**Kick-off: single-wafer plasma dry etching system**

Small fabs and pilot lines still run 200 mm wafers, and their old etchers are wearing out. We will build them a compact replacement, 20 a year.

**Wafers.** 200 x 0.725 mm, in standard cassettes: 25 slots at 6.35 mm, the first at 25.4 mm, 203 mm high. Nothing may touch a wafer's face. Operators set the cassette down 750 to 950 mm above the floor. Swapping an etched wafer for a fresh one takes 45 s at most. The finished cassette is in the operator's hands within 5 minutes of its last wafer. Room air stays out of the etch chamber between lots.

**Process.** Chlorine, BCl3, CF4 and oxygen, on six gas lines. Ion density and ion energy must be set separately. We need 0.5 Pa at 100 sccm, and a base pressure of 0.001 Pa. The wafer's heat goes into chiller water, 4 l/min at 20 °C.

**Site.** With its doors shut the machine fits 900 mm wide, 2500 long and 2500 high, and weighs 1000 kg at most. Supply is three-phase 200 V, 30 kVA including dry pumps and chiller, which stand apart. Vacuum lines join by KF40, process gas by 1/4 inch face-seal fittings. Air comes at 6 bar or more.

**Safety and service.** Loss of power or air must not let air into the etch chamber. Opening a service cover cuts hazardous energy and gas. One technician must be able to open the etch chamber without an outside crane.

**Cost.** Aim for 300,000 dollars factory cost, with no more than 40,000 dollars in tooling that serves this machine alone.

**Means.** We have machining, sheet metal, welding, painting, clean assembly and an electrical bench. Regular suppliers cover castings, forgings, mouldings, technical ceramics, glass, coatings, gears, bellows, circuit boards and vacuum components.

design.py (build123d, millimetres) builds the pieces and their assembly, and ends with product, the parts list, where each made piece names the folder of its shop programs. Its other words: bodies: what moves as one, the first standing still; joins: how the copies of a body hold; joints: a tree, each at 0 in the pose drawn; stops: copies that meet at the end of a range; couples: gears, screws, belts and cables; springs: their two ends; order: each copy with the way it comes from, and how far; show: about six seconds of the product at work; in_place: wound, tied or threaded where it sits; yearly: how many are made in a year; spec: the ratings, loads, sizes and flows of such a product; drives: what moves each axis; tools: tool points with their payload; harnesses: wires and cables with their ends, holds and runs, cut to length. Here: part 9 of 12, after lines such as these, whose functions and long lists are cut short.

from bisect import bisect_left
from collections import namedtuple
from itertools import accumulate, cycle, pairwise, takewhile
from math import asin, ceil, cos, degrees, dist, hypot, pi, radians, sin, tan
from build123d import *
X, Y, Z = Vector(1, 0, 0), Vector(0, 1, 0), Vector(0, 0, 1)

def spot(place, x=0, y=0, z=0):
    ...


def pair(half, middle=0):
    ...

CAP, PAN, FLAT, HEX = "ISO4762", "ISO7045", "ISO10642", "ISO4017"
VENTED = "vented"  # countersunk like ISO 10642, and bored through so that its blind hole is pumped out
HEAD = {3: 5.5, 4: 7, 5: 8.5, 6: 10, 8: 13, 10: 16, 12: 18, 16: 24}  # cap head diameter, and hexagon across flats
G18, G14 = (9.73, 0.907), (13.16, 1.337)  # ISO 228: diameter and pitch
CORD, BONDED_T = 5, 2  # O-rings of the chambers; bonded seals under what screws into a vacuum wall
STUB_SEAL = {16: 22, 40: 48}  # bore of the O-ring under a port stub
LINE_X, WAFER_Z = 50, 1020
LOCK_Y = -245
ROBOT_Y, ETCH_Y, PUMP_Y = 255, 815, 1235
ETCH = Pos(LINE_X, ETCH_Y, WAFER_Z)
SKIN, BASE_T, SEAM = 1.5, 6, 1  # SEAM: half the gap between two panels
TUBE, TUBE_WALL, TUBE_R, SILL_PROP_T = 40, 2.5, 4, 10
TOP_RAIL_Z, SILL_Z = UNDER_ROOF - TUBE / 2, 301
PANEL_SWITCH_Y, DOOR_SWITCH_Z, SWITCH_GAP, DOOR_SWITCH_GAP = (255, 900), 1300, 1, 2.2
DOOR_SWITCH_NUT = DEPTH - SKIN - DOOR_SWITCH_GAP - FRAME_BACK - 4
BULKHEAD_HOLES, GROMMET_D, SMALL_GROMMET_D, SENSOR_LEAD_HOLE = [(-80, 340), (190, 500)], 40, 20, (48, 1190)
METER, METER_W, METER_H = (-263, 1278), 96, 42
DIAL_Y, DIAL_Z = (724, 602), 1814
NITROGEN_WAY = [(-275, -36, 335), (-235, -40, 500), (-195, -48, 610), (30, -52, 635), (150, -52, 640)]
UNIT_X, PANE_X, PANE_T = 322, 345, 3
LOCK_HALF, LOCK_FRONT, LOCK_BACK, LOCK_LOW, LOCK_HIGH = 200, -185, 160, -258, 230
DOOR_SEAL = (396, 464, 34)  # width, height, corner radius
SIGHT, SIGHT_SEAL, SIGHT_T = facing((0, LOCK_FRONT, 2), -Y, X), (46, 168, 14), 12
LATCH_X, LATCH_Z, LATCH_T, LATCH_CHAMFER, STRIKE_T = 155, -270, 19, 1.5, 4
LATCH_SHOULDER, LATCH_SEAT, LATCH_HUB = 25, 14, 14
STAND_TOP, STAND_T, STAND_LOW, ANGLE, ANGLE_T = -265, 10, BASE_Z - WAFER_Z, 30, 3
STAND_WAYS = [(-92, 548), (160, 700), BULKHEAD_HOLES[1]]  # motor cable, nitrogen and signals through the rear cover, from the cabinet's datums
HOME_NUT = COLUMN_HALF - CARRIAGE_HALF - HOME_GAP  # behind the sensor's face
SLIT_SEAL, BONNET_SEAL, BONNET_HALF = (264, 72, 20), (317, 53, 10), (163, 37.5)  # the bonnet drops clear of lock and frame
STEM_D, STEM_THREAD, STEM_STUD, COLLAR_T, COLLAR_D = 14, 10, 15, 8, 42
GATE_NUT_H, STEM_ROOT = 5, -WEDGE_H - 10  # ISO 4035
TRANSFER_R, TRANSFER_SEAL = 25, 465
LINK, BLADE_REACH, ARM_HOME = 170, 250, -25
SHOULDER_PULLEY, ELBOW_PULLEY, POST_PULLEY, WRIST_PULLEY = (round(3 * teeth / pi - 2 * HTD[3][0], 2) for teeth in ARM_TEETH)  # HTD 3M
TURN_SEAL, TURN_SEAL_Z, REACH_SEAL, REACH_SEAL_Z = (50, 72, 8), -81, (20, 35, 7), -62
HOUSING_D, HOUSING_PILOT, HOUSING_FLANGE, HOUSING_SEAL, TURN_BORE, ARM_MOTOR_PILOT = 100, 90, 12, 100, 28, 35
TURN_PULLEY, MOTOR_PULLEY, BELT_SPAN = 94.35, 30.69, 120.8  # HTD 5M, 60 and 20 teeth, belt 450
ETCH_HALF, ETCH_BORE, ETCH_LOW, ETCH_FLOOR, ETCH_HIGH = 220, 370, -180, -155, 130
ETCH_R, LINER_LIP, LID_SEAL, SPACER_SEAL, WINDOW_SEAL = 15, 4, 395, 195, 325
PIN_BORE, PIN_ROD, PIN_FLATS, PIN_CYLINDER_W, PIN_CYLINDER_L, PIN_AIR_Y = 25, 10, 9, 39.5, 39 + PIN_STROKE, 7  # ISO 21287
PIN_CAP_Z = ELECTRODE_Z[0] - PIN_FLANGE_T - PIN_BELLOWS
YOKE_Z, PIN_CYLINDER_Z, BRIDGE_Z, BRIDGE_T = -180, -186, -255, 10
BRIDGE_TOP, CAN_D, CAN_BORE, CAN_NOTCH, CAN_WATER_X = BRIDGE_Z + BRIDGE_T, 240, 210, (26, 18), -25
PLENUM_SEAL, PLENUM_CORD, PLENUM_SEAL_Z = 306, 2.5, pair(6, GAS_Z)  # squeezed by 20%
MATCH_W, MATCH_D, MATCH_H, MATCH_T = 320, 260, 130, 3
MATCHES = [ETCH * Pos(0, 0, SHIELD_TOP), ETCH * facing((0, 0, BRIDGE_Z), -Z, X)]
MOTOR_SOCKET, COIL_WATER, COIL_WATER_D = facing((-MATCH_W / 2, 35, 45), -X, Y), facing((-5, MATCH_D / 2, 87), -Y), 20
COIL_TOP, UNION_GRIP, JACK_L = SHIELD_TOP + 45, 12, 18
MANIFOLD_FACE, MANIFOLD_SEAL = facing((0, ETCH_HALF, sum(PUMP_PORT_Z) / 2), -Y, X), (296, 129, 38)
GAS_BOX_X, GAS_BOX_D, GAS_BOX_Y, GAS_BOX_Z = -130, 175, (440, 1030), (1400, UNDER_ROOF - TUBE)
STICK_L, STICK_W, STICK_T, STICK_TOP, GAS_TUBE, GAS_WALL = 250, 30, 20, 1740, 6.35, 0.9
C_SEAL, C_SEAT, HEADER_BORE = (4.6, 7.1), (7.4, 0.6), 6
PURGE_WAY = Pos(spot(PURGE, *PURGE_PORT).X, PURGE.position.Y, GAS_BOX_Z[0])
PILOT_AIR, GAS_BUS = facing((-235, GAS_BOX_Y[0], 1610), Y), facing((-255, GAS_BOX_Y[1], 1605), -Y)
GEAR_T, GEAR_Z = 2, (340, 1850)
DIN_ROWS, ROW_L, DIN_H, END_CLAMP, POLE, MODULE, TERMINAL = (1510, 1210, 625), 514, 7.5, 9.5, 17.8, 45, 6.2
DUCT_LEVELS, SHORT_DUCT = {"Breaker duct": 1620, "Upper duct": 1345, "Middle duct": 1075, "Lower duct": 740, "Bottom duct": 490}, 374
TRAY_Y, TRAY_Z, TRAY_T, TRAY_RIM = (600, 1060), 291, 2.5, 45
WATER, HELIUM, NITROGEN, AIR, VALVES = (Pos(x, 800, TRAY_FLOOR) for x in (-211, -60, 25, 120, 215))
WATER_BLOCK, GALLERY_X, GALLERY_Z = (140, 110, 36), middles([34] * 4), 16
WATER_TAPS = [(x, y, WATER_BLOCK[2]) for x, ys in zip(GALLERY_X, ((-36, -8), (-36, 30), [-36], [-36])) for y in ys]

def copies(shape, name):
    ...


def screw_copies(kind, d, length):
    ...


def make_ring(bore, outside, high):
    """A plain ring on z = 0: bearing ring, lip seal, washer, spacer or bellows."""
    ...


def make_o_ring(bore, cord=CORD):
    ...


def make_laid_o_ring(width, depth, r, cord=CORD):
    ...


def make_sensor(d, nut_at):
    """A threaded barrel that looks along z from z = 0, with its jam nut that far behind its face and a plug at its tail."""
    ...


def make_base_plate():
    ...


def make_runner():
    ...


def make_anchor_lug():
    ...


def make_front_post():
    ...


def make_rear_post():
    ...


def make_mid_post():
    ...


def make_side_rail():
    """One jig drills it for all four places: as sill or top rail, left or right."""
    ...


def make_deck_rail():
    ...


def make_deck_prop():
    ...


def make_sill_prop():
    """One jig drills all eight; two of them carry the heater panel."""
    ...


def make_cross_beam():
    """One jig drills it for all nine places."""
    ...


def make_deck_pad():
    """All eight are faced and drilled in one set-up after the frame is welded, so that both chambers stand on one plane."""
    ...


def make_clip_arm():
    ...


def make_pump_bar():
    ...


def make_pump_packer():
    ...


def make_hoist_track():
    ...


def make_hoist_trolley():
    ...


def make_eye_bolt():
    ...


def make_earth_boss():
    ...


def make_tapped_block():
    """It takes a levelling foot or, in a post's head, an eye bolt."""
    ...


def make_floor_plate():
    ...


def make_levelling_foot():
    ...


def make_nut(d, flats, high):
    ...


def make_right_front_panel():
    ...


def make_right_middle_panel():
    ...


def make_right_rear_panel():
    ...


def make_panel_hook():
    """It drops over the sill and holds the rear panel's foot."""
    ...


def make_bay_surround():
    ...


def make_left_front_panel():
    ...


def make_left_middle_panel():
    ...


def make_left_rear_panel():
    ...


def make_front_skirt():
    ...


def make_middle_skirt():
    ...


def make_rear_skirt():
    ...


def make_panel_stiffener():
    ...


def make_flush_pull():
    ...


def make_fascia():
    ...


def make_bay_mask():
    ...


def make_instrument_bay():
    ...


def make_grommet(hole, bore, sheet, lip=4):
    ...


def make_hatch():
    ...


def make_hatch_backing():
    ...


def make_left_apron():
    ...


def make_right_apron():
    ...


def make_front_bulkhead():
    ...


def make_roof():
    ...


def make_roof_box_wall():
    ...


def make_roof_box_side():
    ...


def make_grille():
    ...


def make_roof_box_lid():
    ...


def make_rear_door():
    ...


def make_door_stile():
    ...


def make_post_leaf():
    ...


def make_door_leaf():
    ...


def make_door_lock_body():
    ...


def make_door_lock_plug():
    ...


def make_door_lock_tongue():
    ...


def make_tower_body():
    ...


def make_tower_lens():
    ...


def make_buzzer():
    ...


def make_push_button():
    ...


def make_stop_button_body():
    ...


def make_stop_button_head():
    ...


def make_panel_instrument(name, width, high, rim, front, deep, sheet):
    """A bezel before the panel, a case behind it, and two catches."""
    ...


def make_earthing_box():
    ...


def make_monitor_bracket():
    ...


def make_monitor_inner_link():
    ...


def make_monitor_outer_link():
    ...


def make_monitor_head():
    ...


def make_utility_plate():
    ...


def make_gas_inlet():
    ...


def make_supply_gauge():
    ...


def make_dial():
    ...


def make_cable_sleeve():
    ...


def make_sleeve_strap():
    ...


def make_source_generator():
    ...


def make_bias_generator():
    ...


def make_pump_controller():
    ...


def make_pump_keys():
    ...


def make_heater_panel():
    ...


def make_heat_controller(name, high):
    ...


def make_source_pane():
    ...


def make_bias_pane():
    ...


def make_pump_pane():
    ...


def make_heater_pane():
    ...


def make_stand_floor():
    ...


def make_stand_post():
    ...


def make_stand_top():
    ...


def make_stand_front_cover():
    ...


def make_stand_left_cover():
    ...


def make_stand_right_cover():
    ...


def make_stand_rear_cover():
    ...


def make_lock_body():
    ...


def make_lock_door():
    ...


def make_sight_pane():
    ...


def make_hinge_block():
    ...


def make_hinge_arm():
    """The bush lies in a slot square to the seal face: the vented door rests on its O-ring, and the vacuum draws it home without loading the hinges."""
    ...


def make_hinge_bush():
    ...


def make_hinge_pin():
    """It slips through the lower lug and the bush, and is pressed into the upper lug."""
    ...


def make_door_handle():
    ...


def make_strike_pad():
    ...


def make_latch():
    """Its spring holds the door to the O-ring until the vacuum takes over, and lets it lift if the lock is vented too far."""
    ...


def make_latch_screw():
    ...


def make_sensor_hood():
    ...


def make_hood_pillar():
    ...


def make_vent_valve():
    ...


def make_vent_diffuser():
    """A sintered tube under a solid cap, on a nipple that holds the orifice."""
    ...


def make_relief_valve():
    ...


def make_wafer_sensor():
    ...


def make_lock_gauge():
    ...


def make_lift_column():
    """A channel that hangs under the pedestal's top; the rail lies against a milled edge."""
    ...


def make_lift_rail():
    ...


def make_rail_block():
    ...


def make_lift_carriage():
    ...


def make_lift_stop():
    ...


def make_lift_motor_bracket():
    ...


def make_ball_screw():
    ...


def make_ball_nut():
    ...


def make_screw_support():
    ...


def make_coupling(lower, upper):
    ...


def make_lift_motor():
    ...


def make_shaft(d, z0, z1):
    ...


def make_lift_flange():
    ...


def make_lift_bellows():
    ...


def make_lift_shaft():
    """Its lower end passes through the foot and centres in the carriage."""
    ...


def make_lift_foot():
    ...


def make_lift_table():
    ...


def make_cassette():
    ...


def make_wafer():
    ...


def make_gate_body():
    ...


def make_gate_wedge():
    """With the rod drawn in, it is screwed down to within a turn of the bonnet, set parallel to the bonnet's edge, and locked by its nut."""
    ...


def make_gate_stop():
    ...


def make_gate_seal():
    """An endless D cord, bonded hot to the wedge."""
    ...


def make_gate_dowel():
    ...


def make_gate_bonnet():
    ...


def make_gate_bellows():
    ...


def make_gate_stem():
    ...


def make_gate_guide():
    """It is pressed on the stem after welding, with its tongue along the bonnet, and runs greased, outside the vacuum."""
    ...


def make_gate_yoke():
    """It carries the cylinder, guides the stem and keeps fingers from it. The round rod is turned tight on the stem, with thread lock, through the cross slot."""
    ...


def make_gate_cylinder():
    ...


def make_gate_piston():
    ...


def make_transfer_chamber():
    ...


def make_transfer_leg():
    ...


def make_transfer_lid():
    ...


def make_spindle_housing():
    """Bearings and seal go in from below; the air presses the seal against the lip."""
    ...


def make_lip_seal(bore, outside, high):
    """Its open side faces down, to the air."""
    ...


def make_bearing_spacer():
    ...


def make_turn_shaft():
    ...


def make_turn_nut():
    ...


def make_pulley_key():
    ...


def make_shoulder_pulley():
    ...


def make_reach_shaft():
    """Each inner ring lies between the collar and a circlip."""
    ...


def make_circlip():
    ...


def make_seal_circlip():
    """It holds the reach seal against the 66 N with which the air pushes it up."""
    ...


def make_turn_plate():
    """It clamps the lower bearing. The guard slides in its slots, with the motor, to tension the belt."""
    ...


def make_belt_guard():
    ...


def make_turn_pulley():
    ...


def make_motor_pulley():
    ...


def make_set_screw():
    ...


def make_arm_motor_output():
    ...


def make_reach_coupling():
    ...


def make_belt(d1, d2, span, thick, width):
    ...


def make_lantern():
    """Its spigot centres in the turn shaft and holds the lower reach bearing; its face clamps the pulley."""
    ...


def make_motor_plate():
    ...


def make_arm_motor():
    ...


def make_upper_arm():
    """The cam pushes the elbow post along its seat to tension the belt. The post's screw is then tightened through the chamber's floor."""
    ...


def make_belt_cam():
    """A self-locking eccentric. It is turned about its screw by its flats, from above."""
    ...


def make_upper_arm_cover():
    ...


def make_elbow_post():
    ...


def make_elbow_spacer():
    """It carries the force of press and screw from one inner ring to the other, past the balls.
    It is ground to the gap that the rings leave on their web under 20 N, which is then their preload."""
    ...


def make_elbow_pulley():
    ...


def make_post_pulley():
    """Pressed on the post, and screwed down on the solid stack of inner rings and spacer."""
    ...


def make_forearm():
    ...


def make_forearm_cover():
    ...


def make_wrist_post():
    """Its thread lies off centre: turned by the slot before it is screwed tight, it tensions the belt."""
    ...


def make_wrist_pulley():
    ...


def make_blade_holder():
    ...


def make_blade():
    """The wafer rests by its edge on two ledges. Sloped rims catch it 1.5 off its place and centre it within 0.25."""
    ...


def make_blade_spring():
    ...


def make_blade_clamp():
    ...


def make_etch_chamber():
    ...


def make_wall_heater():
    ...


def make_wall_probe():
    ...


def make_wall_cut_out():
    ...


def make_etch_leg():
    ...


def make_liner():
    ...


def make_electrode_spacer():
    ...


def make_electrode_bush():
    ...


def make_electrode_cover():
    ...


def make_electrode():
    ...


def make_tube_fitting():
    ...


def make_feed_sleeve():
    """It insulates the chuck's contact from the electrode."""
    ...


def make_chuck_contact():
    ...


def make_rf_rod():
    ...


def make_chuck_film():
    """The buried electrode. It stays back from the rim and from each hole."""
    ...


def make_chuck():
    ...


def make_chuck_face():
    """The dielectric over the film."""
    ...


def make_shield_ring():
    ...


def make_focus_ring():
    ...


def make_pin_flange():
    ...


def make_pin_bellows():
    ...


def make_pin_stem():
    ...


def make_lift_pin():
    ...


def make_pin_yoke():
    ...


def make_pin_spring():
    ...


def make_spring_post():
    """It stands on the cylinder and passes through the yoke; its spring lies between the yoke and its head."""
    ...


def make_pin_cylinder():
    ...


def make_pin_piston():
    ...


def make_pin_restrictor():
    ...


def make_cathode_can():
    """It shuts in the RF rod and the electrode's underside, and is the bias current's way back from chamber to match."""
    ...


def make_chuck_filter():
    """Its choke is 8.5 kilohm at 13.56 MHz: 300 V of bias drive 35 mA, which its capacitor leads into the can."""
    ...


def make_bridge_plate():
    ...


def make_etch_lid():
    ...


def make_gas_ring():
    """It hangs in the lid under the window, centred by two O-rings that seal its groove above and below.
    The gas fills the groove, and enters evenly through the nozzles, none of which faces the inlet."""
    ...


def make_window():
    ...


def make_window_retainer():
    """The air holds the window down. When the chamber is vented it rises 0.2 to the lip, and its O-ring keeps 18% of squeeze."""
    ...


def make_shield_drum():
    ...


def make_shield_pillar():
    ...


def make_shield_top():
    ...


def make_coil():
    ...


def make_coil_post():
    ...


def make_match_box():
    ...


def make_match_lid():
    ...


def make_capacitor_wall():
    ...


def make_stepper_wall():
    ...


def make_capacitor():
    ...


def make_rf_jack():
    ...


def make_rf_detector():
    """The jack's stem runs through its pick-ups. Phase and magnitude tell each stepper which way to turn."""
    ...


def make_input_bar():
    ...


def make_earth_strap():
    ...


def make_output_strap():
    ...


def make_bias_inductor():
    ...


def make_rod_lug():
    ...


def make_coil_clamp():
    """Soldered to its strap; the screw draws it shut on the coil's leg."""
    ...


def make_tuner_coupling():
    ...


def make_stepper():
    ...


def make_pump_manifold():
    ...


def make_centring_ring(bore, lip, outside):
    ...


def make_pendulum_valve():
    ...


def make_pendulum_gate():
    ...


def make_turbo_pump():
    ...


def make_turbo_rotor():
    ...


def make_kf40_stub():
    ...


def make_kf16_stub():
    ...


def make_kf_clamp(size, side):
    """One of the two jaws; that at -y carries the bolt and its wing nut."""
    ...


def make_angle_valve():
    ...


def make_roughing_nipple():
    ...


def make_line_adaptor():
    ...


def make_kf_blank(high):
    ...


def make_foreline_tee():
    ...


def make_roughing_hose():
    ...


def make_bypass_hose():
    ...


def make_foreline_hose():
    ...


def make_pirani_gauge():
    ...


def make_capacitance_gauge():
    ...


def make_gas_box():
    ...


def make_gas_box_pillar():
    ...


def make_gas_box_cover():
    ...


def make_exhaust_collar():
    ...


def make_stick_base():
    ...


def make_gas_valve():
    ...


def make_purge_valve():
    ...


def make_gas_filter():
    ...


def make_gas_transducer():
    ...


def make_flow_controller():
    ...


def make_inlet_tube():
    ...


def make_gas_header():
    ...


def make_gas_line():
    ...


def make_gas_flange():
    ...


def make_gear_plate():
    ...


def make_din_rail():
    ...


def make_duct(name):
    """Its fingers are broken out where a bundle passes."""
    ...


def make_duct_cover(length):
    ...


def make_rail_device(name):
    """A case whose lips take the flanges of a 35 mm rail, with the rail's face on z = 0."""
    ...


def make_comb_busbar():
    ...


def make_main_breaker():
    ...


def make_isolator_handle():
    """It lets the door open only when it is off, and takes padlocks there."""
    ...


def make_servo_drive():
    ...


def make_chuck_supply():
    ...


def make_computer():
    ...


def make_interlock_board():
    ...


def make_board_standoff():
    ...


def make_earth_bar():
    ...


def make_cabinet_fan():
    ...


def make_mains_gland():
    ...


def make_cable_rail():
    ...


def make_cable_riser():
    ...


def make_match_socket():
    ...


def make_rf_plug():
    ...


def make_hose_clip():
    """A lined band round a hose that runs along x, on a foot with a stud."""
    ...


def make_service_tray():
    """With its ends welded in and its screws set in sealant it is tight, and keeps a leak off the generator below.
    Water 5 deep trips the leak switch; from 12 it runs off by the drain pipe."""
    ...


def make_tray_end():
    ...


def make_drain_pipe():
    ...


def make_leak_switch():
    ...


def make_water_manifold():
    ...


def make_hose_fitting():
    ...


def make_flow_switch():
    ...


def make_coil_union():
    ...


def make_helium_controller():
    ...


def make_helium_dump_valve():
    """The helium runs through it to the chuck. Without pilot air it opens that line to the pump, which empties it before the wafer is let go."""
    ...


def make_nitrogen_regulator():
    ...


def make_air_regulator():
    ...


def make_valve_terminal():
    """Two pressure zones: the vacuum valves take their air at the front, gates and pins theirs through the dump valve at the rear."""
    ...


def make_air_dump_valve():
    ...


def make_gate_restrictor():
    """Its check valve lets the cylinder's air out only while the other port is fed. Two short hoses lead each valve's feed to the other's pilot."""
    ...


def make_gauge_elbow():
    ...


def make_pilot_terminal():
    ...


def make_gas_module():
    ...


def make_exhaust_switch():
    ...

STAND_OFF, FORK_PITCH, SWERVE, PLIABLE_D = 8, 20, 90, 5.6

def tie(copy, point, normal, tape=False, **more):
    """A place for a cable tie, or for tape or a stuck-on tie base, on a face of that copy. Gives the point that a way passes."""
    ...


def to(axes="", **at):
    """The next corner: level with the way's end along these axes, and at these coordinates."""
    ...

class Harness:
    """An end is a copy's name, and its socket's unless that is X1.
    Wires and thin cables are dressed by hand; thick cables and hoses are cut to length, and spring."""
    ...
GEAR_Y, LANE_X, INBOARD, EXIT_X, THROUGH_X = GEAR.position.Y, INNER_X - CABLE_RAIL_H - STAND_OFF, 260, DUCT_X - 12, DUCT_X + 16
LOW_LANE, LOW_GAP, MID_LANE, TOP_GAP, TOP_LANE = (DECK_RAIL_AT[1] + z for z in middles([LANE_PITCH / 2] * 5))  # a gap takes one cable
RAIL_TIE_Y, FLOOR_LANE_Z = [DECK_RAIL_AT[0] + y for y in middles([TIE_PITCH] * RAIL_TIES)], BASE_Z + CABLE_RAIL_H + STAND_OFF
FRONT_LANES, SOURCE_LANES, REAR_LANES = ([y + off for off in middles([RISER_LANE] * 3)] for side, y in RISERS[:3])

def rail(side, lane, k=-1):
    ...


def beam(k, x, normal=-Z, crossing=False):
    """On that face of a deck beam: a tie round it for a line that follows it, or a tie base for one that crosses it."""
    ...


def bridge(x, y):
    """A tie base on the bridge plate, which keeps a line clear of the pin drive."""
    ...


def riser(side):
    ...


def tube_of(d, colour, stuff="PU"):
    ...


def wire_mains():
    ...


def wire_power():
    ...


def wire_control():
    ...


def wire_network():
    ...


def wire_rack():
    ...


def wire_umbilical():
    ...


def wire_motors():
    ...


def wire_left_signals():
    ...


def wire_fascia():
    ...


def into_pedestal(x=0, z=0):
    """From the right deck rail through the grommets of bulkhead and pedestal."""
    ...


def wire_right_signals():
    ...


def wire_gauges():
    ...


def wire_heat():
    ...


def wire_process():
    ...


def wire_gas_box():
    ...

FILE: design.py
def pipe_air():
    h, air = Harness("Air", 24, dressed=False), tube_of(6, "blue")
    forward = ("Valve terminal-1 front", to(z=LOW_LANE - 140), (LANE_X, TRAY_Y[0] + 10, LOW_LANE))
    front = (*forward, *into_pedestal(-3, -9))
    behind = tie("Stand rear cover-1", (135, LOCK_Y + LOCK_BACK, 440), -Y)
    for way in ((*front, to(y=LOCK_Y + LOCK_BACK - 50), to(z=behind.Z), to(x=behind.X + 30, y=behind.Y), to("x"), "Angle valve-1"),
            *[(*front, to(y=-25), to("yz"), f"Gate restrictor-{k}") for k in (1, 2)],
            (*forward, to(y=RAIL_TIE_Y[2] - 25), to("y", x=INBOARD - 10), to("z"), "Angle valve-2")):
        h.lay(*way)
        h.ready(*air, way[0], way[-1])
    lane, _ = (beam(4, x) for x in pair(100, LINE_X))
    across = ("Valve terminal-1 pumps", to(z=LOW_LANE - 140), to(x=200, y=lane.Y, z=MID_LANE), to(z=lane.Z), to(x=-200))
    for way in (*[("Valve terminal-1 gate", to(z=LOW_LANE - 50), to("y", x=175, z=MID_LANE + 20), to("z"), f"Gate restrictor-{k}") for k in (3, 4)],
            (*across, to(y=REAR_LANES[1], x=-230), to(x=-LANE_X), riser(-1), to("z"), to(x=-130), "Angle valve-3"),
            (*across, to(y=REAR_LANES[1], x=-230), to(x=-LANE_X), riser(-1), to("z"), "Helium dump valve-1"),
            (*across, to(x=-230, y=PUMP_Y - 80, z=LOW_LANE), to(z=SILL_Z + 60), to("y", x=-LANE_X), to("x"), "Angle valve-4")):
        h.lay(*way)
        h.ready(*air, way[0], way[-1])
    for upper, lower in ([f"Gate restrictor-{k} cross" for k in ks] for ks in ((1, 2), (3, 4))):
        h.lay(upper, h.end(upper) + Y * 26, to("z"), lower)
        h.ready(*tube_of(4, "blue"), upper, lower, count=2)
    held, base = beam(4, LINE_X + 144, -Y, crossing=True), bridge(144, 80)
    for end in ("Pin restrictor-1", "Pin restrictor-2"):
        h.end(end, after=end)
        h.lay("Valve terminal-1 pins", to(z=LOW_LANE - 110), held - Z * 90, to(z=base.Z), base - Y * 20, to("z", y=ETCH_Y + PIN_AIR_Y), to(x=LINE_X + 80),
            to("y", x=LINE_X + 60), end, radius=30)
        h.ready(*air, "Valve terminal-1 pins", end)
    h.lay("Air regulator-1 drives", to(y=TRAY_Y[1] - 190), to("z", y=TRAY_Y[1] - 55), to("x"), "Air dump valve-1 in", radius=35)
    h.ready(*tube_of(8, "black"), "Air regulator-1 drives", "Air dump valve-1 in")
    h.lay("Air regulator-1 out", to(y=TRAY_Y[0] + 55), to("xz"), "Valve terminal-1 in", radius=40)
    h.ready(*tube_of(8, "black"), "Air regulator-1 out", "Valve terminal-1 in")


def pipe_nitrogen():
    h, root = Harness("Nitrogen and pilots", 45, dressed=False), rail(-1, LOW_LANE, 3)
    for end in ("Nitrogen regulator-1 out", "Nitrogen regulator-1 gauge", "Air regulator-1 pilot", "Air regulator-1 gauge"):
        h.lay(root, to(y=TRAY_Y[0] + 20), to(x=-110, z=LOW_LANE - 90), to("xz", y=TRAY_Y[0] + 70), end)
    (x, z), (in_x, in_z) = BULKHEAD_HOLES[0], STAND_WAYS[1]
    upward = (root, to(y=RAIL_TIE_Y[1] - 30), to(x=-INBOARD, y=FRONT_LANES[1]), to(z=TOP_LANE + 20), riser(-1))
    h.lay(root, to(y=RAIL_TIE_Y[0] - 10), (x - 40, RAIL_TIE_Y[0] - 10, 440), to(x=x, z=z + 6), to(y=-36), *NITROGEN_WAY, to("xz", y=-50), "Vent valve-1 in")
    h.lay(root, to(y=RAIL_TIE_Y[0] + 15), to("x"), to("z"), "Vent valve-2 in")
    for k in (1, 2):
        h.ready(*tube_of(12, "white"), "Nitrogen regulator-1 out", f"Vent valve-{k} in")
    h.lay(*upward, to(z=DIAL_Z + 28), to(y=ROBOT_Y), to("x", y=GAS_BOX_Y[0] - 20), to(y=DIAL_Y[1] + 25), to("z", y=DIAL_Y[0] - 40), "Gauge elbow-1", radius=20)
    h.lay(*upward, to(z=DIAL_Z + 28), to(y=ROBOT_Y), to("x", y=GAS_BOX_Y[0] - 20), to(y=DIAL_Y[1] - 100), to("z", y=DIAL_Y[1] - 40), "Gauge elbow-2", radius=20)
    h.lay(*upward, to("z"), spot(PILOT_AIR, z=-60), to("y"), "Pilot terminal-1 in", radius=24)
    h.lay(root, to(y=TRAY_Y[0] + 20), to(x=-110, z=LOW_LANE - 90), to("xy"), "Nitrogen regulator-1 purge")
    under = tie("Gas box-1", (PURGE_WAY.position.X, GAS_BOX_Y[0] + 25, GAS_BOX_Z[0]), -Z, tape=True)
    h.lay(*upward, to(z=under.Z), to("x", y=under.Y - 90), under + Y * 15, to(y=under.Y + 55, z=under.Z - 45), to("y"), "Purge valve-1 in", radius=26)
    h.lay("Nitrogen regulator-1 pump", to("z"), to("x", y=TRAY_Y[1] - 20), "Turbo pump-1 purge")
    for port, end in (("purge", "Purge valve-1 in"), ("pump", "Turbo pump-1 purge")):
        h.ready(*tube_of(6, "clear", "PFA"), f"Nitrogen regulator-1 {port}", end)
    h.ready(*tube_of(4, "blue"), "Air regulator-1 gauge", "Gauge elbow-1")
    h.ready(*tube_of(4, "white"), "Nitrogen regulator-1 gauge", "Gauge elbow-2")
    h.ready(*tube_of(6, "blue"), "Air regulator-1 pilot", "Pilot terminal-1 in")


def pipe_water():
    """2 l/min of house water take 1 kW from coil and pump with a rise of 7 K. A metre and more of plastic tube insulates what carries RF."""
    h, tube = Harness("Water and helium", 24, dressed=False), tube_of(6, "clear", "PFA")
    root = spot(WATER, sum(GALLERY_X[:2]) / 2, WATER_TAPS[0][1], 130)
    for k, tap_k in ((1, 4), (2, 6)):
        h.lay(root, root - Z * 15, to("x", z=root.Z - 55), f"Tube fitting-{tap_k}")
        h.lay(root, to(z=LOW_LANE - 40), to(y=REAR_LANES[0]), to(x=-INBOARD, z=TOP_LANE + 20), riser(-1), to(z=spot(MATCHES[0] * COIL_WATER).Z),
            spot(MATCHES[0] * COIL_WATER, z=-120), spot(MATCHES[0] * COIL_WATER, z=40), to("y", z=WAFER_Z + COIL_TOP + 55), to("x"), f"Coil union-{k}")
        h.ready(*tube, f"Tube fitting-{tap_k}", f"Coil union-{k}")
        h.lay("Turbo pump-1 water", to(y=TRAY_Y[1] - 20), (root.X + 50, TRAY_Y[1] - 140, LOW_LANE - 70), to("y"), to("x"),
            f"Tube fitting-{tap_k + 1}")
        h.ready(*tube, f"Tube fitting-{tap_k + 1}", "Turbo pump-1 water")
    for k in (1, 2, 3):  # their tubes go on before the electrode is lowered in
        h.end(f"Tube fitting-{k}", after=f"Tube fitting-{k}")
    root, base = beam(4, -178, -Y), spot(ETCH, CAN_WATER_X, 94, BRIDGE_TOP + STAND_OFF)
    well = (root, to(x=base.X), to(z=base.Z), base - Y * 14)
    for k, tap_k in ((1, 8), (2, 9)):
        h.lay(root, root - X * 30, to(z=LOW_LANE + 10), to("y", x=-177, z=LOW_LANE - 40), to("x", z=LOW_LANE - 130), f"Tube fitting-{tap_k}")
        h.lay(*well, to("xy", z=base.Z + 20), f"Tube fitting-{k}")
        h.ready(*tube, f"Tube fitting-{tap_k}", f"Tube fitting-{k}")
    h.lay(root, root - X * 30, to(z=LOW_LANE - 40), to("x"), to("y", z=LOW_LANE - 110), "Helium controller-1 out")
    held = tie("Pin cylinder-1", spot(ETCH, -PIN_CYLINDER_W / 2, 14, PIN_CYLINDER_Z - 10), -X, after="@pin drive")
    h.lay(*well, to(x=held.X, y=held.Y), held + Z * 50, to("xy", z=WAFER_Z + PIN_CAP_Z + 22), "Tube fitting-3")
    h.lay(root, root - X * 30, to("z"), to(y=ETCH_Y + ETCH_HALF + 10), to("x", y=ETCH_Y + ETCH_HALF + 60), "Helium dump valve-1 line")
    for end in ("Helium controller-1 out", "Tube fitting-3"):
        h.ready(*tube, "Helium dump valve-1 line", end)


for lay_out in (wire_mains, wire_power, wire_control, wire_network, wire_rack, wire_umbilical, wire_motors, wire_left_signals, wire_fascia,
        wire_right_signals, wire_gauges, wire_heat, wire_process, wire_gas_box, pipe_air, pipe_nitrogen, pipe_water):
    lay_out()


if __name__ == "__main__":
    assembly = Compound(children=[
        *copies(make_base_plate(), "Base plate"),  # Base plate
        *copies(make_runner(), "Runner"),  # Runner
        *copies(make_anchor_lug(), "Anchor lug"),  # Anchor lug
        *copies(make_front_post(), "Front post"),  # Front post
        *copies(make_rear_post(), "Rear post"),  # Rear post
        *copies(make_mid_post(), "Mid post"),  # Mid post
        *copies(make_side_rail(), "Side rail"),  # Side rail
        *copies(make_deck_rail(), "Deck rail"),  # Deck rail
        *copies(make_deck_prop(), "Deck prop"),  # Deck prop
        *copies(make_sill_prop(), "Sill prop"),  # Sill prop
        *copies(make_earth_boss(), "Earth boss"),  # Earth boss
        *copies(make_cross_beam(), "Cross beam"),  # Cross beam
        *copies(make_deck_pad(), "Deck pad"),  # Deck pad
        *copies(make_clip_arm(), "Clip arm"),  # Clip arm
        *copies(make_pump_bar(), "Pump bar"),  # Pump bar
        *copies(make_pump_packer(), "Pump packer"),  # Pump packer
        *copies(make_hoist_track(), "Hoist track"),  # Hoist track
        *copies(make_hoist_trolley(), "Hoist trolley"),  # Hoist trolley
        *copies(make_eye_bolt(), "Eye bolt"),  # Eye bolt
        *copies(make_tapped_block(), "Tapped block"),  # Tapped block
        *copies(make_floor_plate(), "Floor plate"),  # Floor plate
        *copies(make_levelling_foot(), "Levelling foot"),  # Levelling foot
        *copies(make_nut(16, 24, 14.8), "Foot nut"),  # Foot nut
        *copies(make_right_front_panel(), "Right front panel"),  # Right front panel
        *copies(make_right_middle_panel(), "Right middle panel"),  # Right middle panel
        *copies(make_right_rear_panel(), "Right rear panel"),  # Right rear panel
        *copies(make_panel_hook(), "Panel hook"),  # Panel hook
        *copies(make_bay_surround(), "Bay surround"),  # Bay surround
        *copies(make_left_front_panel(), "Left front panel"),  # Left front panel
        *copies(make_left_middle_panel(), "Left middle panel"),  # Left middle panel
        *copies(make_left_rear_panel(), "Left rear panel"),  # Left rear panel
        *copies(make_front_skirt(), "Front skirt"),  # Front skirt
        *copies(make_middle_skirt(), "Middle skirt"),  # Middle skirt
        *copies(make_rear_skirt(), "Rear skirt"),  # Rear skirt
        *copies(make_panel_stiffener(), "Panel stiffener"),  # Panel stiffener
        *copies(make_sensor(12, TUBE - SWITCH_GAP), "Panel switch"),  # Panel switch
        *copies(make_sensor(12, DOOR_SWITCH_NUT), "Door switch"),  # Door switch
        *copies(make_flush_pull(), "Flush pull"),  # Flush pull
        *copies(make_fascia(), "Fascia"),  # Fascia
        *copies(make_bay_mask(), "Bay mask"),  # Bay mask
        *copies(make_instrument_bay(), "Instrument bay"),  # Instrument bay
        *copies(make_hatch(), "Hatch"),  # Hatch
        *copies(make_hatch_backing(), "Hatch backing"),  # Hatch backing
        *copies(make_left_apron(), "Left apron"),  # Left apron
        *copies(make_right_apron(), "Right apron"),  # Right apron
        *copies(make_front_bulkhead(), "Front bulkhead"),  # Front bulkhead
        *copies(make_roof(), "Roof"),  # Roof
        *copies(make_roof_box_wall(), "Roof box wall"),  # Roof box wall
        *copies(make_roof_box_side(), "Roof box side"),  # Roof box side
        *copies(make_grille(), "Grille"),  # Grille
        *copies(make_roof_box_lid(), "Roof box lid"),  # Roof box lid
        *copies(make_rear_door(), "Rear door"),  # Rear door
        *copies(make_door_stile(), "Door stile"),  # Door stile
        *copies(make_post_leaf(), "Post leaf"),  # Post leaf
        *copies(make_door_leaf(), "Door leaf"),  # Door leaf
        *copies(make_door_lock_body(), "Door lock body"),  # Door lock body
        *copies(make_door_lock_plug(), "Door lock plug"),  # Door lock plug
        *copies(make_door_lock_tongue(), "Door lock tongue"),  # Door lock tongue
        *copies(make_tower_body(), "Tower body"),  # Tower body
        *copies(make_tower_lens(), "Blue lens"),  # Blue lens
        *copies(make_tower_lens(), "Amber lens"),  # Amber lens
        *copies(make_tower_lens(), "Red lens"),  # Red lens
        *copies(make_buzzer(), "Buzzer"),  # Buzzer
        *copies(make_push_button(), "Push button"),  # Push button
        *copies(make_stop_button_body(), "Stop button body"),  # Stop button body
        *copies(make_stop_button_head(), "Stop button head"),  # Stop button head
        *copies(make_nut(22, 27, 6), "Barrel nut"),  # Barrel nut
        *copies(make_panel_instrument("Hour meter", METER_W, METER_H, 3, 5, 50, SKIN), "Hour meter"),  # Hour meter
        *copies(make_earthing_box(), "Earthing box"),  # Earthing box
        *copies(make_monitor_bracket(), "Monitor bracket"),  # Monitor bracket
        *copies(make_monitor_inner_link(), "Monitor inner link"),  # Monitor inner link
        *copies(make_monitor_outer_link(), "Monitor outer link"),  # Monitor outer link
        *copies(make_monitor_head(), "Monitor head"),  # Monitor head
        *copies(make_utility_plate(), "Utility plate"),  # Utility plate
        *copies(make_gas_inlet(), "Gas inlet"),  # Gas inlet
        *copies(make_nut(14.29, 19, 5), "Inlet nut"),  # Inlet nut
        *copies(make_supply_gauge(), "Supply gauge"),  # Supply gauge
        *copies(make_dial(), "Gauge dial"),  # Gauge dial
        *copies(make_nut(G14[0], 17, 4), "Gauge nut"),  # Gauge nut
        *copies(make_cable_sleeve(), "Cable sleeve"),  # Cable sleeve
        *copies(make_sleeve_strap(), "Sleeve strap"),  # Sleeve strap
        *copies(make_source_generator(), "Source generator"),  # Source generator
        *copies(make_bias_generator(), "Bias generator"),  # Bias generator
        *copies(make_pump_controller(), "Pump controller"),  # Pump controller
        *copies(make_pump_keys(), "Pump keys"),  # Pump keys
        *copies(make_heater_panel(), "Heater panel"),  # Heater panel
        *copies(make_heat_controller("Wall heat controller", 96), "Wall heat controller"),  # Wall heat controller
        *copies(make_heat_controller("Line heat controller", 48), "Line heat controller"),  # Line heat controller
        *copies(make_panel_instrument("Panel blank", 51, 51, 3, 1, 8, 2), "Panel blank"),  # Panel blank
        *copies(make_ring(4.3, 8, PANE_X - UNIT_X), "Pane spacer"),  # Pane spacer
        *copies(make_source_pane(), "Source pane"),  # Source pane
        *copies(make_bias_pane(), "Bias pane"),  # Bias pane
        *copies(make_pump_pane(), "Pump pane"),  # Pump pane
        *copies(make_heater_pane(), "Heater pane"),  # Heater pane
        *copies(make_stand_floor(), "Stand floor"),  # Stand floor
        *copies(make_stand_post(), "Stand post"),  # Stand post
        *copies(make_stand_top(), "Stand top"),  # Stand top
        *copies(make_stand_front_cover(), "Stand front cover"),  # Stand front cover
        *copies(make_stand_left_cover(), "Stand left cover"),  # Stand left cover
        *copies(make_stand_right_cover(), "Stand right cover"),  # Stand right cover
        *copies(make_stand_rear_cover(), "Stand rear cover"),  # Stand rear cover
        *copies(make_lock_body(), "Lock body"),  # Lock body
        *copies(make_ring(9, 22, LOCK_LOW - STAND_TOP), "Lock pad"),  # Lock pad
        *copies(make_laid_o_ring(*DOOR_SEAL), "Door O-ring"),  # Door O-ring
        *copies(make_lock_door(), "Lock door"),  # Lock door
        *copies(make_laid_o_ring(*SIGHT_SEAL, 3), "Sight O-ring"),  # Sight O-ring
        *copies(make_sight_pane(), "Sight pane"),  # Sight pane
        *copies(make_ring(6.4, 24, 2), "Pane washer"),  # Pane washer
        *copies(make_hinge_block(), "Hinge block"),  # Hinge block
        *copies(make_hinge_arm(), "Hinge arm"),  # Hinge arm
        *copies(make_hinge_bush(), "Hinge bush"),  # Hinge bush
        *copies(make_hinge_pin(), "Hinge pin"),  # Hinge pin
        *copies(make_door_handle(), "Door handle"),  # Door handle
        *copies(make_strike_pad(), "Strike pad"),  # Strike pad
        *copies(make_latch(), "Latch"),  # Latch
        *copies(make_ring(9, 12, LATCH_SHOULDER - SKIN - STRIKE_T - LATCH_SEAT), "Latch spring"),  # Latch spring
        *copies(make_latch_screw(), "Latch screw"),  # Latch screw
        *copies(make_sensor_hood(), "Sensor hood"),  # Sensor hood
        *copies(make_hood_pillar(), "Hood pillar"),  # Hood pillar
        *copies(make_vent_valve(), "Vent valve"),  # Vent valve
        *copies(make_vent_diffuser(), "Vent diffuser"),  # Vent diffuser
        *copies(make_wafer_sensor(), "Wafer sensor"),  # Wafer sensor
        *copies(make_relief_valve(), "Relief valve"),  # Relief valve
        *copies(make_helium_dump_valve(), "Helium dump valve"),  # Helium dump valve
        *copies(make_ring(13.7, 20.6, BONDED_T), "Port seal"),  # Port seal
        *copies(make_lock_gauge(), "Lock gauge"),  # Lock gauge
        *copies(make_lift_column(), "Lift column"),  # Lift column
        *copies(make_lift_rail(), "Lift rail"),  # Lift rail
        *copies(make_rail_block(), "Rail block"),  # Rail block
        *copies(make_lift_carriage(), "Lift carriage"),  # Lift carriage
        *copies(make_lift_stop(), "Lift stop"),  # Lift stop
        *copies(make_lift_motor_bracket(), "Lift motor bracket"),  # Lift motor bracket
        *copies(make_ball_screw(), "Ball screw"),  # Ball screw
        *copies(make_ball_nut(), "Ball nut"),  # Ball nut
        *copies(make_screw_support(), "Screw support"),  # Screw support
        *copies(make_ring(12, 19, 31), "Support inner rings"),  # Support inner rings
        *copies(make_coupling(14, 10), "Lift coupling"),  # Lift coupling
        *copies(make_lift_motor(), "Lift motor"),  # Lift motor
        *copies(make_shaft(14, -20, 30), "Lift motor shaft"),  # Lift motor shaft
        *copies(make_lift_flange(), "Lift flange"),  # Lift flange
        *copies(make_lift_bellows(), "Lift bellows"),  # Lift bellows
        *copies(make_lift_shaft(), "Lift shaft"),  # Lift shaft
        *copies(make_lift_foot(), "Lift foot"),  # Lift foot
        *copies(make_sensor(8, HOME_NUT), "Home sensor"),  # Home sensor
        *copies(make_lift_table(), "Lift table"),  # Lift table
        *copies(make_cassette(), "Cassette"),  # Cassette
        *copies(make_wafer(), "Wafer"),  # Wafer
        *copies(make_gate_body(), "Gate body"),  # Gate body
        *copies(make_laid_o_ring(*SLIT_SEAL), "Slit O-ring"),  # Slit O-ring
        *copies(make_gate_wedge(), "Gate wedge"),  # Gate wedge
        *copies(make_gate_seal(), "Gate seal"),  # Gate seal
        *copies(make_gate_stop(), "Gate stop"),  # Gate stop
        *copies(make_nut(STEM_THREAD, HEAD[STEM_THREAD], GATE_NUT_H), "Gate nut"),  # Gate nut
        *copies(make_gate_dowel(), "Gate dowel"),  # Gate dowel
        *copies(make_gate_bonnet(), "Gate bonnet"),  # Gate bonnet
        *copies(make_laid_o_ring(*BONNET_SEAL, 3), "Bonnet O-ring"),  # Bonnet O-ring
        *copies(make_gate_bellows(), "Gate bellows"),  # Gate bellows
        *copies(make_gate_stem(), "Gate stem"),  # Gate stem
        *copies(make_gate_guide(), "Gate guide"),  # Gate guide
        *copies(make_gate_yoke(), "Gate yoke"),  # Gate yoke
        *copies(make_gate_cylinder(), "Gate cylinder"),  # Gate cylinder
        *copies(make_gate_piston(), "Gate piston"),  # Gate piston
        *copies(make_transfer_chamber(), "Transfer chamber"),  # Transfer chamber
        *copies(make_transfer_leg(), "Transfer leg"),  # Transfer leg
        *copies(make_o_ring(TRANSFER_SEAL), "Transfer O-ring"),  # Transfer O-ring
        *copies(make_transfer_lid(), "Transfer lid"),  # Transfer lid
        *copies(make_spindle_housing(), "Spindle housing"),  # Spindle housing
        *copies(make_o_ring(HOUSING_SEAL, 3), "Housing O-ring"),  # Housing O-ring
        *copies(make_lip_seal(*TURN_SEAL), "Turn seal"),  # Turn seal
        *copies(make_ring(59.7, 80, 16), "Turn bearing outer"),  # Turn bearing outer
        *copies(make_ring(50, 59.6, 16), "Turn bearing inner"),  # Turn bearing inner
        *copies(make_bearing_spacer(), "Bearing spacer"),  # Bearing spacer
        *copies(make_turn_shaft(), "Turn shaft"),  # Turn shaft
        *copies(make_shoulder_pulley(), "Shoulder pulley"),  # Shoulder pulley
        *copies(make_ring(23.9, 32, 7), "Reach bearing outer"),  # Reach bearing outer
        *copies(make_ring(20, 23.8, 7), "Reach bearing inner"),  # Reach bearing inner
        *copies(make_lip_seal(*REACH_SEAL), "Reach seal"),  # Reach seal
        *copies(make_seal_circlip(), "Seal circlip"),  # Seal circlip
        *copies(make_reach_shaft(), "Reach shaft"),  # Reach shaft
        *copies(make_circlip(), "Reach circlip"),  # Reach circlip
        *copies(make_turn_plate(), "Turn plate"),  # Turn plate
        *copies(make_belt_guard(), "Belt guard"),  # Belt guard
        *copies(make_turn_nut(), "Turn nut"),  # Turn nut
        *copies(make_pulley_key(), "Pulley key"),  # Pulley key
        *copies(make_turn_pulley(), "Turn pulley"),  # Turn pulley
        *copies(make_motor_pulley(), "Motor pulley"),  # Motor pulley
        *copies(make_set_screw(), "Set screw"),  # Set screw
        *copies(make_belt(TURN_PULLEY, MOTOR_PULLEY, BELT_SPAN, 1.7, 15), "Turn belt"),  # Turn belt
        *copies(make_belt(SHOULDER_PULLEY, ELBOW_PULLEY, LINK, 1.2, 9), "Upper band"),  # Upper band
        *copies(make_belt(POST_PULLEY, WRIST_PULLEY, LINK, 1.2, 6), "Fore band"),  # Fore band
        *copies(make_lantern(), "Lantern"),  # Lantern
        *copies(make_motor_plate(), "Motor plate"),  # Motor plate
        *copies(make_arm_motor(), "Arm motor"),  # Arm motor
        *copies(make_arm_motor_output(), "Arm motor output"),  # Arm motor output
        *copies(make_reach_coupling(), "Reach coupling"),  # Reach coupling
        *copies(make_upper_arm(), "Upper arm"),  # Upper arm
        *copies(make_upper_arm_cover(), "Upper arm cover"),  # Upper arm cover
        *copies(make_elbow_post(), "Elbow post"),  # Elbow post
        *copies(make_belt_cam(), "Belt cam"),  # Belt cam
        *copies(make_elbow_pulley(), "Elbow pulley"),  # Elbow pulley
        *copies(make_elbow_spacer(), "Elbow spacer"),  # Elbow spacer
        *copies(make_ring(15, 21, 5), "Arm bearing outer"),  # Arm bearing outer
        *copies(make_ring(12, 14.9, 5), "Arm bearing inner"),  # Arm bearing inner
        *copies(make_post_pulley(), "Post pulley"),  # Post pulley
        *copies(make_forearm(), "Forearm"),  # Forearm
        *copies(make_forearm_cover(), "Forearm cover"),  # Forearm cover
        *copies(make_wrist_post(), "Wrist post"),  # Wrist post
        *copies(make_wrist_pulley(), "Wrist pulley"),  # Wrist pulley
        *copies(make_blade_holder(), "Blade holder"),  # Blade holder
        *copies(make_blade(), "Blade"),  # Blade
        *copies(make_blade_clamp(), "Blade clamp"),  # Blade clamp
        *copies(make_blade_spring(), "Blade spring"),  # Blade spring
        *copies(make_etch_chamber(), "Etch chamber"),  # Etch chamber
        *copies(make_wall_heater(), "Wall heater"),  # Wall heater
        *copies(make_wall_probe(), "Wall probe"),  # Wall probe
        *copies(make_wall_cut_out(), "Wall cut-out"),  # Wall cut-out
        *copies(make_etch_leg(), "Etch leg"),  # Etch leg
        *copies(make_liner(), "Liner"),  # Liner
        *copies(make_electrode_spacer(), "Electrode spacer"),  # Electrode spacer
        *copies(make_o_ring(SPACER_SEAL), "Spacer O-ring"),  # Spacer O-ring
        *copies(make_electrode_bush(), "Electrode bush"),  # Electrode bush
        *copies(make_electrode_cover(), "Electrode cover"),  # Electrode cover
        *copies(make_electrode(), "Electrode"),  # Electrode
        *copies(make_tube_fitting(), "Tube fitting"),  # Tube fitting
        *copies(make_feed_sleeve(), "Feed sleeve"),  # Feed sleeve
        *copies(make_chuck_contact(), "Chuck contact"),  # Chuck contact
        *copies(make_rf_rod(), "RF rod"),  # RF rod
        *copies(make_chuck(), "Chuck"),  # Chuck
        *copies(make_chuck_film(), "Chuck film"),  # Chuck film
        *copies(make_chuck_face(), "Chuck face"),  # Chuck face
        *copies(make_shield_ring(), "Shield ring"),  # Shield ring
        *copies(make_focus_ring(), "Focus ring"),  # Focus ring
        *copies(make_pin_flange(), "Pin flange"),  # Pin flange
        *copies(make_o_ring(12, 2), "Pin O-ring"),  # Pin O-ring
        *copies(make_pin_bellows(), "Pin bellows"),  # Pin bellows
        *copies(make_pin_stem(), "Pin stem"),  # Pin stem
        *copies(make_lift_pin(), "Lift pin"),  # Lift pin
        *copies(make_pin_yoke(), "Pin yoke"),  # Pin yoke
        *copies(make_pin_spring(), "Pin spring"),  # Pin spring
        *copies(make_spring_post(), "Spring post"),  # Spring post
        *copies(make_pin_cylinder(), "Pin cylinder"),  # Pin cylinder
        *copies(make_pin_piston(), "Pin piston"),  # Pin piston
        *copies(make_pin_restrictor(), "Pin restrictor"),  # Pin restrictor
        *copies(make_cathode_can(), "Cathode can"),  # Cathode can
        *copies(make_chuck_filter(), "Chuck filter"),  # Chuck filter
        *copies(make_bridge_plate(), "Bridge plate"),  # Bridge plate
        *copies(make_o_ring(LID_SEAL), "Lid O-ring"),  # Lid O-ring
        *copies(make_etch_lid(), "Etch lid"),  # Etch lid
        *copies(make_gas_ring(), "Gas ring"),  # Gas ring
        *copies(make_o_ring(PLENUM_SEAL, PLENUM_CORD), "Plenum O-ring"),  # Plenum O-ring
        *copies(make_o_ring(WINDOW_SEAL), "Window O-ring"),  # Window O-ring
        *copies(make_window(), "Window"),  # Window
        *copies(make_window_retainer(), "Window retainer"),  # Window retainer
        *copies(make_shield_drum(), "Shield drum"),  # Shield drum
        *copies(make_shield_pillar(), "Shield pillar"),  # Shield pillar
        *copies(make_shield_top(), "Shield top"),  # Shield top
        *copies(make_coil(), "Coil"),  # Coil
        *copies(make_coil_post(), "Coil post"),  # Coil post
        *copies(make_match_box(), "Match box"),  # Match box
        *copies(make_match_lid(), "Match lid"),  # Match lid
        *copies(make_capacitor_wall(), "Capacitor wall"),  # Capacitor wall
        *copies(make_stepper_wall(), "Stepper wall"),  # Stepper wall
        *copies(make_capacitor(), "Capacitor"),  # Capacitor
        *copies(make_shaft(6, -135, -95), "Capacitor shaft"),  # Capacitor shaft
        *copies(make_rf_jack(), "RF jack"),  # RF jack
        *copies(make_rf_detector(), "RF detector"),  # RF detector
        *copies(make_input_bar(), "Input bar"),  # Input bar
        *copies(make_earth_strap(), "Earth strap"),  # Earth strap
        *copies(make_output_strap(), "Output strap"),  # Output strap
        *copies(make_bias_inductor(), "Bias inductor"),  # Bias inductor
        *copies(make_rod_lug(), "Rod lug"),  # Rod lug
        *copies(make_coil_clamp(), "Coil clamp"),  # Coil clamp
        *copies(make_tuner_coupling(), "Tuner coupling"),  # Tuner coupling
        *copies(make_stepper(), "Stepper"),  # Stepper
        *copies(make_shaft(5, -10, 24), "Stepper shaft"),  # Stepper shaft
        *copies(make_pump_manifold(), "Pump manifold"),  # Pump manifold
        *copies(make_laid_o_ring(*MANIFOLD_SEAL), "Manifold O-ring"),  # Manifold O-ring
        *copies(make_centring_ring(210, 212.7, 230.6), "ISO200 ring"),  # ISO200 ring
        *copies(make_pendulum_valve(), "Pendulum valve"),  # Pendulum valve
        *copies(make_pendulum_gate(), "Pendulum gate"),  # Pendulum gate
        *copies(make_turbo_pump(), "Turbo pump"),  # Turbo pump
        *copies(make_turbo_rotor(), "Turbo rotor"),  # Turbo rotor
        *copies(make_kf40_stub(), "KF40 stub"),  # KF40 stub
        *copies(make_kf16_stub(), "KF16 stub"),  # KF16 stub
        *copies(make_o_ring(STUB_SEAL[40], 3), "KF40 stub O-ring"),  # KF40 stub O-ring
        *copies(make_o_ring(STUB_SEAL[16], 3), "KF16 stub O-ring"),  # KF16 stub O-ring
        *copies(make_centring_ring(40, 41, 53.2), "KF40 ring"),  # KF40 ring
        *copies(make_centring_ring(16, 17, 29.2), "KF16 ring"),  # KF16 ring

        *copies(make_kf_clamp(40, 1), "KF40 clamp jaw"),  # KF40 clamp jaw
        *copies(make_kf_clamp(40, -1), "KF40 clamp nut jaw"),  # KF40 clamp nut jaw
        *copies(make_kf_clamp(16, 1), "KF16 clamp jaw"),  # KF16 clamp jaw
        *copies(make_kf_clamp(16, -1), "KF16 clamp nut jaw"),  # KF16 clamp nut jaw
        *copies(make_angle_valve(), "Angle valve"),  # Angle valve
        *copies(make_roughing_nipple(), "Roughing nipple"),  # Roughing nipple
        *copies(make_line_adaptor(), "Line adaptor"),  # Line adaptor
        *copies(make_kf_blank(14), "Viewport"),  # Viewport
        *copies(make_foreline_tee(), "Foreline tee"),  # Foreline tee
        *copies(make_roughing_hose(), "Roughing hose"),  # Roughing hose
        *copies(make_bypass_hose(), "Bypass hose"),  # Bypass hose
        *copies(make_foreline_hose(), "Foreline hose"),  # Foreline hose
        *copies(make_pirani_gauge(), "Pirani gauge"),  # Pirani gauge
        *copies(make_capacitance_gauge(), "Capacitance gauge"),  # Capacitance gauge
        *copies(make_gas_box(), "Gas box"),  # Gas box
        *copies(make_gas_box_pillar(), "Gas box pillar"),  # Gas box pillar
        *copies(make_gas_box_cover(), "Gas box cover"),  # Gas box cover
        *copies(make_exhaust_collar(), "Exhaust collar"),  # Exhaust collar
        *copies(make_stick_base(), "Stick base"),  # Stick base
        *copies(make_gas_valve(), "Gas valve"),  # Gas valve
        *copies(make_gas_filter(), "Gas filter"),  # Gas filter
        *copies(make_gas_transducer(), "Gas transducer"),  # Gas transducer
        *copies(make_flow_controller(), "Flow controller"),  # Flow controller
        *copies(make_inlet_tube(), "Inlet tube"),  # Inlet tube
        *copies(make_gas_header(), "Gas header"),  # Gas header
        *copies(make_ring(*C_SEAL, 2 * C_SEAT[1]), "Header seal"),  # Header seal
        *copies(make_purge_valve(), "Purge valve"),  # Purge valve
        *copies(make_gas_line(), "Gas line"),  # Gas line
        *copies(make_ring(GAS_TUBE + 0.1, 22, 150), "Line heater"),  # Line heater
        *copies(make_gas_flange(), "Gas flange"),  # Gas flange
        *copies(make_gear_plate(), "Gear plate"),  # Gear plate
        *copies(make_din_rail(), "DIN rail"),  # DIN rail
        *copies(make_duct("Breaker duct"), "Breaker duct"),  # Breaker duct
        *copies(make_duct("Outer duct"), "Outer duct"),  # Outer duct
        *copies(make_duct("Inner duct"), "Inner duct"),  # Inner duct
        *copies(make_duct("Left duct"), "Left duct"),  # Left duct
        *copies(make_duct("Right duct"), "Right duct"),  # Right duct
        *copies(make_duct_cover(ROW_L), "Duct cover"),  # Duct cover
        *copies(make_duct_cover(SHORT_DUCT), "Short duct cover"),  # Short duct cover
        *copies(make_rail_device("Circuit breaker"), "Circuit breaker"),  # Circuit breaker
        *copies(make_rail_device("Main contactor"), "Main contactor"),  # Main contactor
        *copies(make_rail_device("Branch breaker"), "Branch breaker"),  # Branch breaker
        *copies(make_rail_device("Logic controller"), "Logic controller"),  # Logic controller
        *copies(make_rail_device("Signal module"), "Signal module"),  # Signal module
        *copies(make_rail_device("Safety relay"), "Safety relay"),  # Safety relay
        *copies(make_rail_device("Supply distributor"), "Supply distributor"),  # Supply distributor
        *copies(make_rail_device("Control supply"), "Control supply"),  # Control supply
        *copies(make_rail_device("Heater relay"), "Heater relay"),  # Heater relay
        *copies(make_rail_device("Terminal row"), "Terminal row"),  # Terminal row
        *copies(make_rail_device("Stepper driver"), "Stepper driver"),  # Stepper driver
        *copies(make_rail_device("End clamp"), "End clamp"),  # End clamp
        *copies(make_main_breaker(), "Main breaker"),  # Main breaker
        *copies(make_isolator_handle(), "Isolator handle"),  # Isolator handle
        *copies(make_servo_drive(), "Servo drive"),  # Servo drive
        *copies(make_chuck_supply(), "Chuck supply"),  # Chuck supply
        *copies(make_computer(), "Computer"),  # Computer
        *copies(make_comb_busbar(), "Comb busbar"),  # Comb busbar
        *copies(make_interlock_board(), "Interlock board"),  # Interlock board
        *copies(make_board_standoff(), "Board standoff"),  # Board standoff
        *copies(make_earth_bar(), "Earth bar"),  # Earth bar
        *copies(make_cabinet_fan(), "Cabinet fan"),  # Cabinet fan
        *copies(make_mains_gland(), "Mains gland"),  # Mains gland
        *copies(make_nut(40, 50, 7), "Gland nut"),  # Gland nut
        *copies(make_cable_rail(), "Cable rail"),  # Cable rail
        *copies(make_cable_riser(), "Cable riser"),  # Cable riser
        *copies(make_grommet(GROMMET_D, 32, GEAR_T, 1.5), "Grommet"),  # Grommet
        *copies(make_grommet(SMALL_GROMMET_D, 8, SKIN, 1), "Small grommet"),  # Small grommet
        *copies(make_grommet(COIL_WATER_D, 15, MATCH_T, 1.5), "Match grommet"),  # Match grommet
        *copies(make_match_socket(), "Match socket"),  # Match socket
        *copies(make_rf_plug(), "RF plug"),  # RF plug
        *copies(make_hose_clip(), "Hose clip"),  # Hose clip
        *copies(make_service_tray(), "Service tray"),  # Service tray
        *copies(make_tray_end(), "Tray end"),  # Tray end
        *copies(make_drain_pipe(), "Drain pipe"),  # Drain pipe
        *copies(make_leak_switch(), "Leak switch"),  # Leak switch
        *copies(make_water_manifold(), "Water manifold"),  # Water manifold
        *copies(make_hose_fitting(), "Hose fitting"),  # Hose fitting
        *copies(make_flow_switch(), "Flow switch"),  # Flow switch
        *copies(make_coil_union(), "Coil union"),  # Coil union
        *copies(make_helium_controller(), "Helium controller"),  # Helium controller
        *copies(make_nitrogen_regulator(), "Nitrogen regulator"),  # Nitrogen regulator
        *copies(make_air_regulator(), "Air regulator"),  # Air regulator
        *copies(make_valve_terminal(), "Valve terminal"),  # Valve terminal
        *copies(make_air_dump_valve(), "Air dump valve"),  # Air dump valve
        *copies(make_gate_restrictor(), "Gate restrictor"),  # Gate restrictor
        *copies(make_gauge_elbow(), "Gauge elbow"),  # Gauge elbow
        *copies(make_pilot_terminal(), "Pilot terminal"),  # Pilot terminal
        *copies(make_gas_module(), "Gas module"),  # Gas module
        *copies(make_exhaust_switch(), "Exhaust switch"),  # Exhaust switch
        *screw_copies(FLAT, 3, 10),  # Countersunk screw M3x10
        *screw_copies(FLAT, 5, 20),  # Countersunk screw M5x20
        *screw_copies(FLAT, 6, 25),  # Countersunk screw M6x25
        *screw_copies(VENTED, 3, 10),  # Vented screw M3x10
        *screw_copies(VENTED, 4, 12),  # Vented screw M4x12
        *screw_copies(HEX, 8, 30),  # Hexagon bolt M8x30
        *screw_copies(HEX, 10, 35),  # Hexagon bolt M10x35
        *screw_copies(HEX, 12, 30),  # Hexagon bolt M12x30
        *screw_copies(HEX, 16, 40),  # Hexagon bolt M16x40
        *screw_copies(CAP, 3, 12),  # Cap screw M3x12
        *screw_copies(CAP, 4, 16),  # Cap screw M4x16
        *screw_copies(CAP, 4, 35),  # Cap screw M4x35
        *screw_copies(CAP, 5, 12),  # Cap screw M5x12
        *screw_copies(CAP, 5, 20),  # Cap screw M5x20
        *screw_copies(CAP, 6, 10),  # Cap screw M6x10
        *screw_copies(CAP, 6, 20),  # Cap screw M6x20
        *screw_copies(CAP, 6, 25),  # Cap screw M6x25
        *screw_copies(CAP, 6, 90),  # Cap screw M6x90
        *screw_copies(CAP, 6, 140),  # Cap screw M6x140
        *screw_copies(CAP, 10, 40),  # Cap screw M10x40
        *screw_copies(PAN, 3, 6),  # Pan screw M3x6
        *screw_copies(PAN, 4, 10),  # Pan screw M4x10
        *screw_copies(PAN, 4, 35),  # Pan screw M4x35
    ])


# ==== The product ====
def made(folder, material, finish, **more):
    return {"folder": folder, "material": material, "finish": finish, **more}


def bought(what, material, finish, grams, **more):
    return {"bought": what, "material": material, "finish": finish, "grams": grams, **more}


def o_ring(bore, cord=CORD):
    return {"bought": f"ORING {bore}x{cord}", "material": "rubber FKM", "finish": "black rubber"}
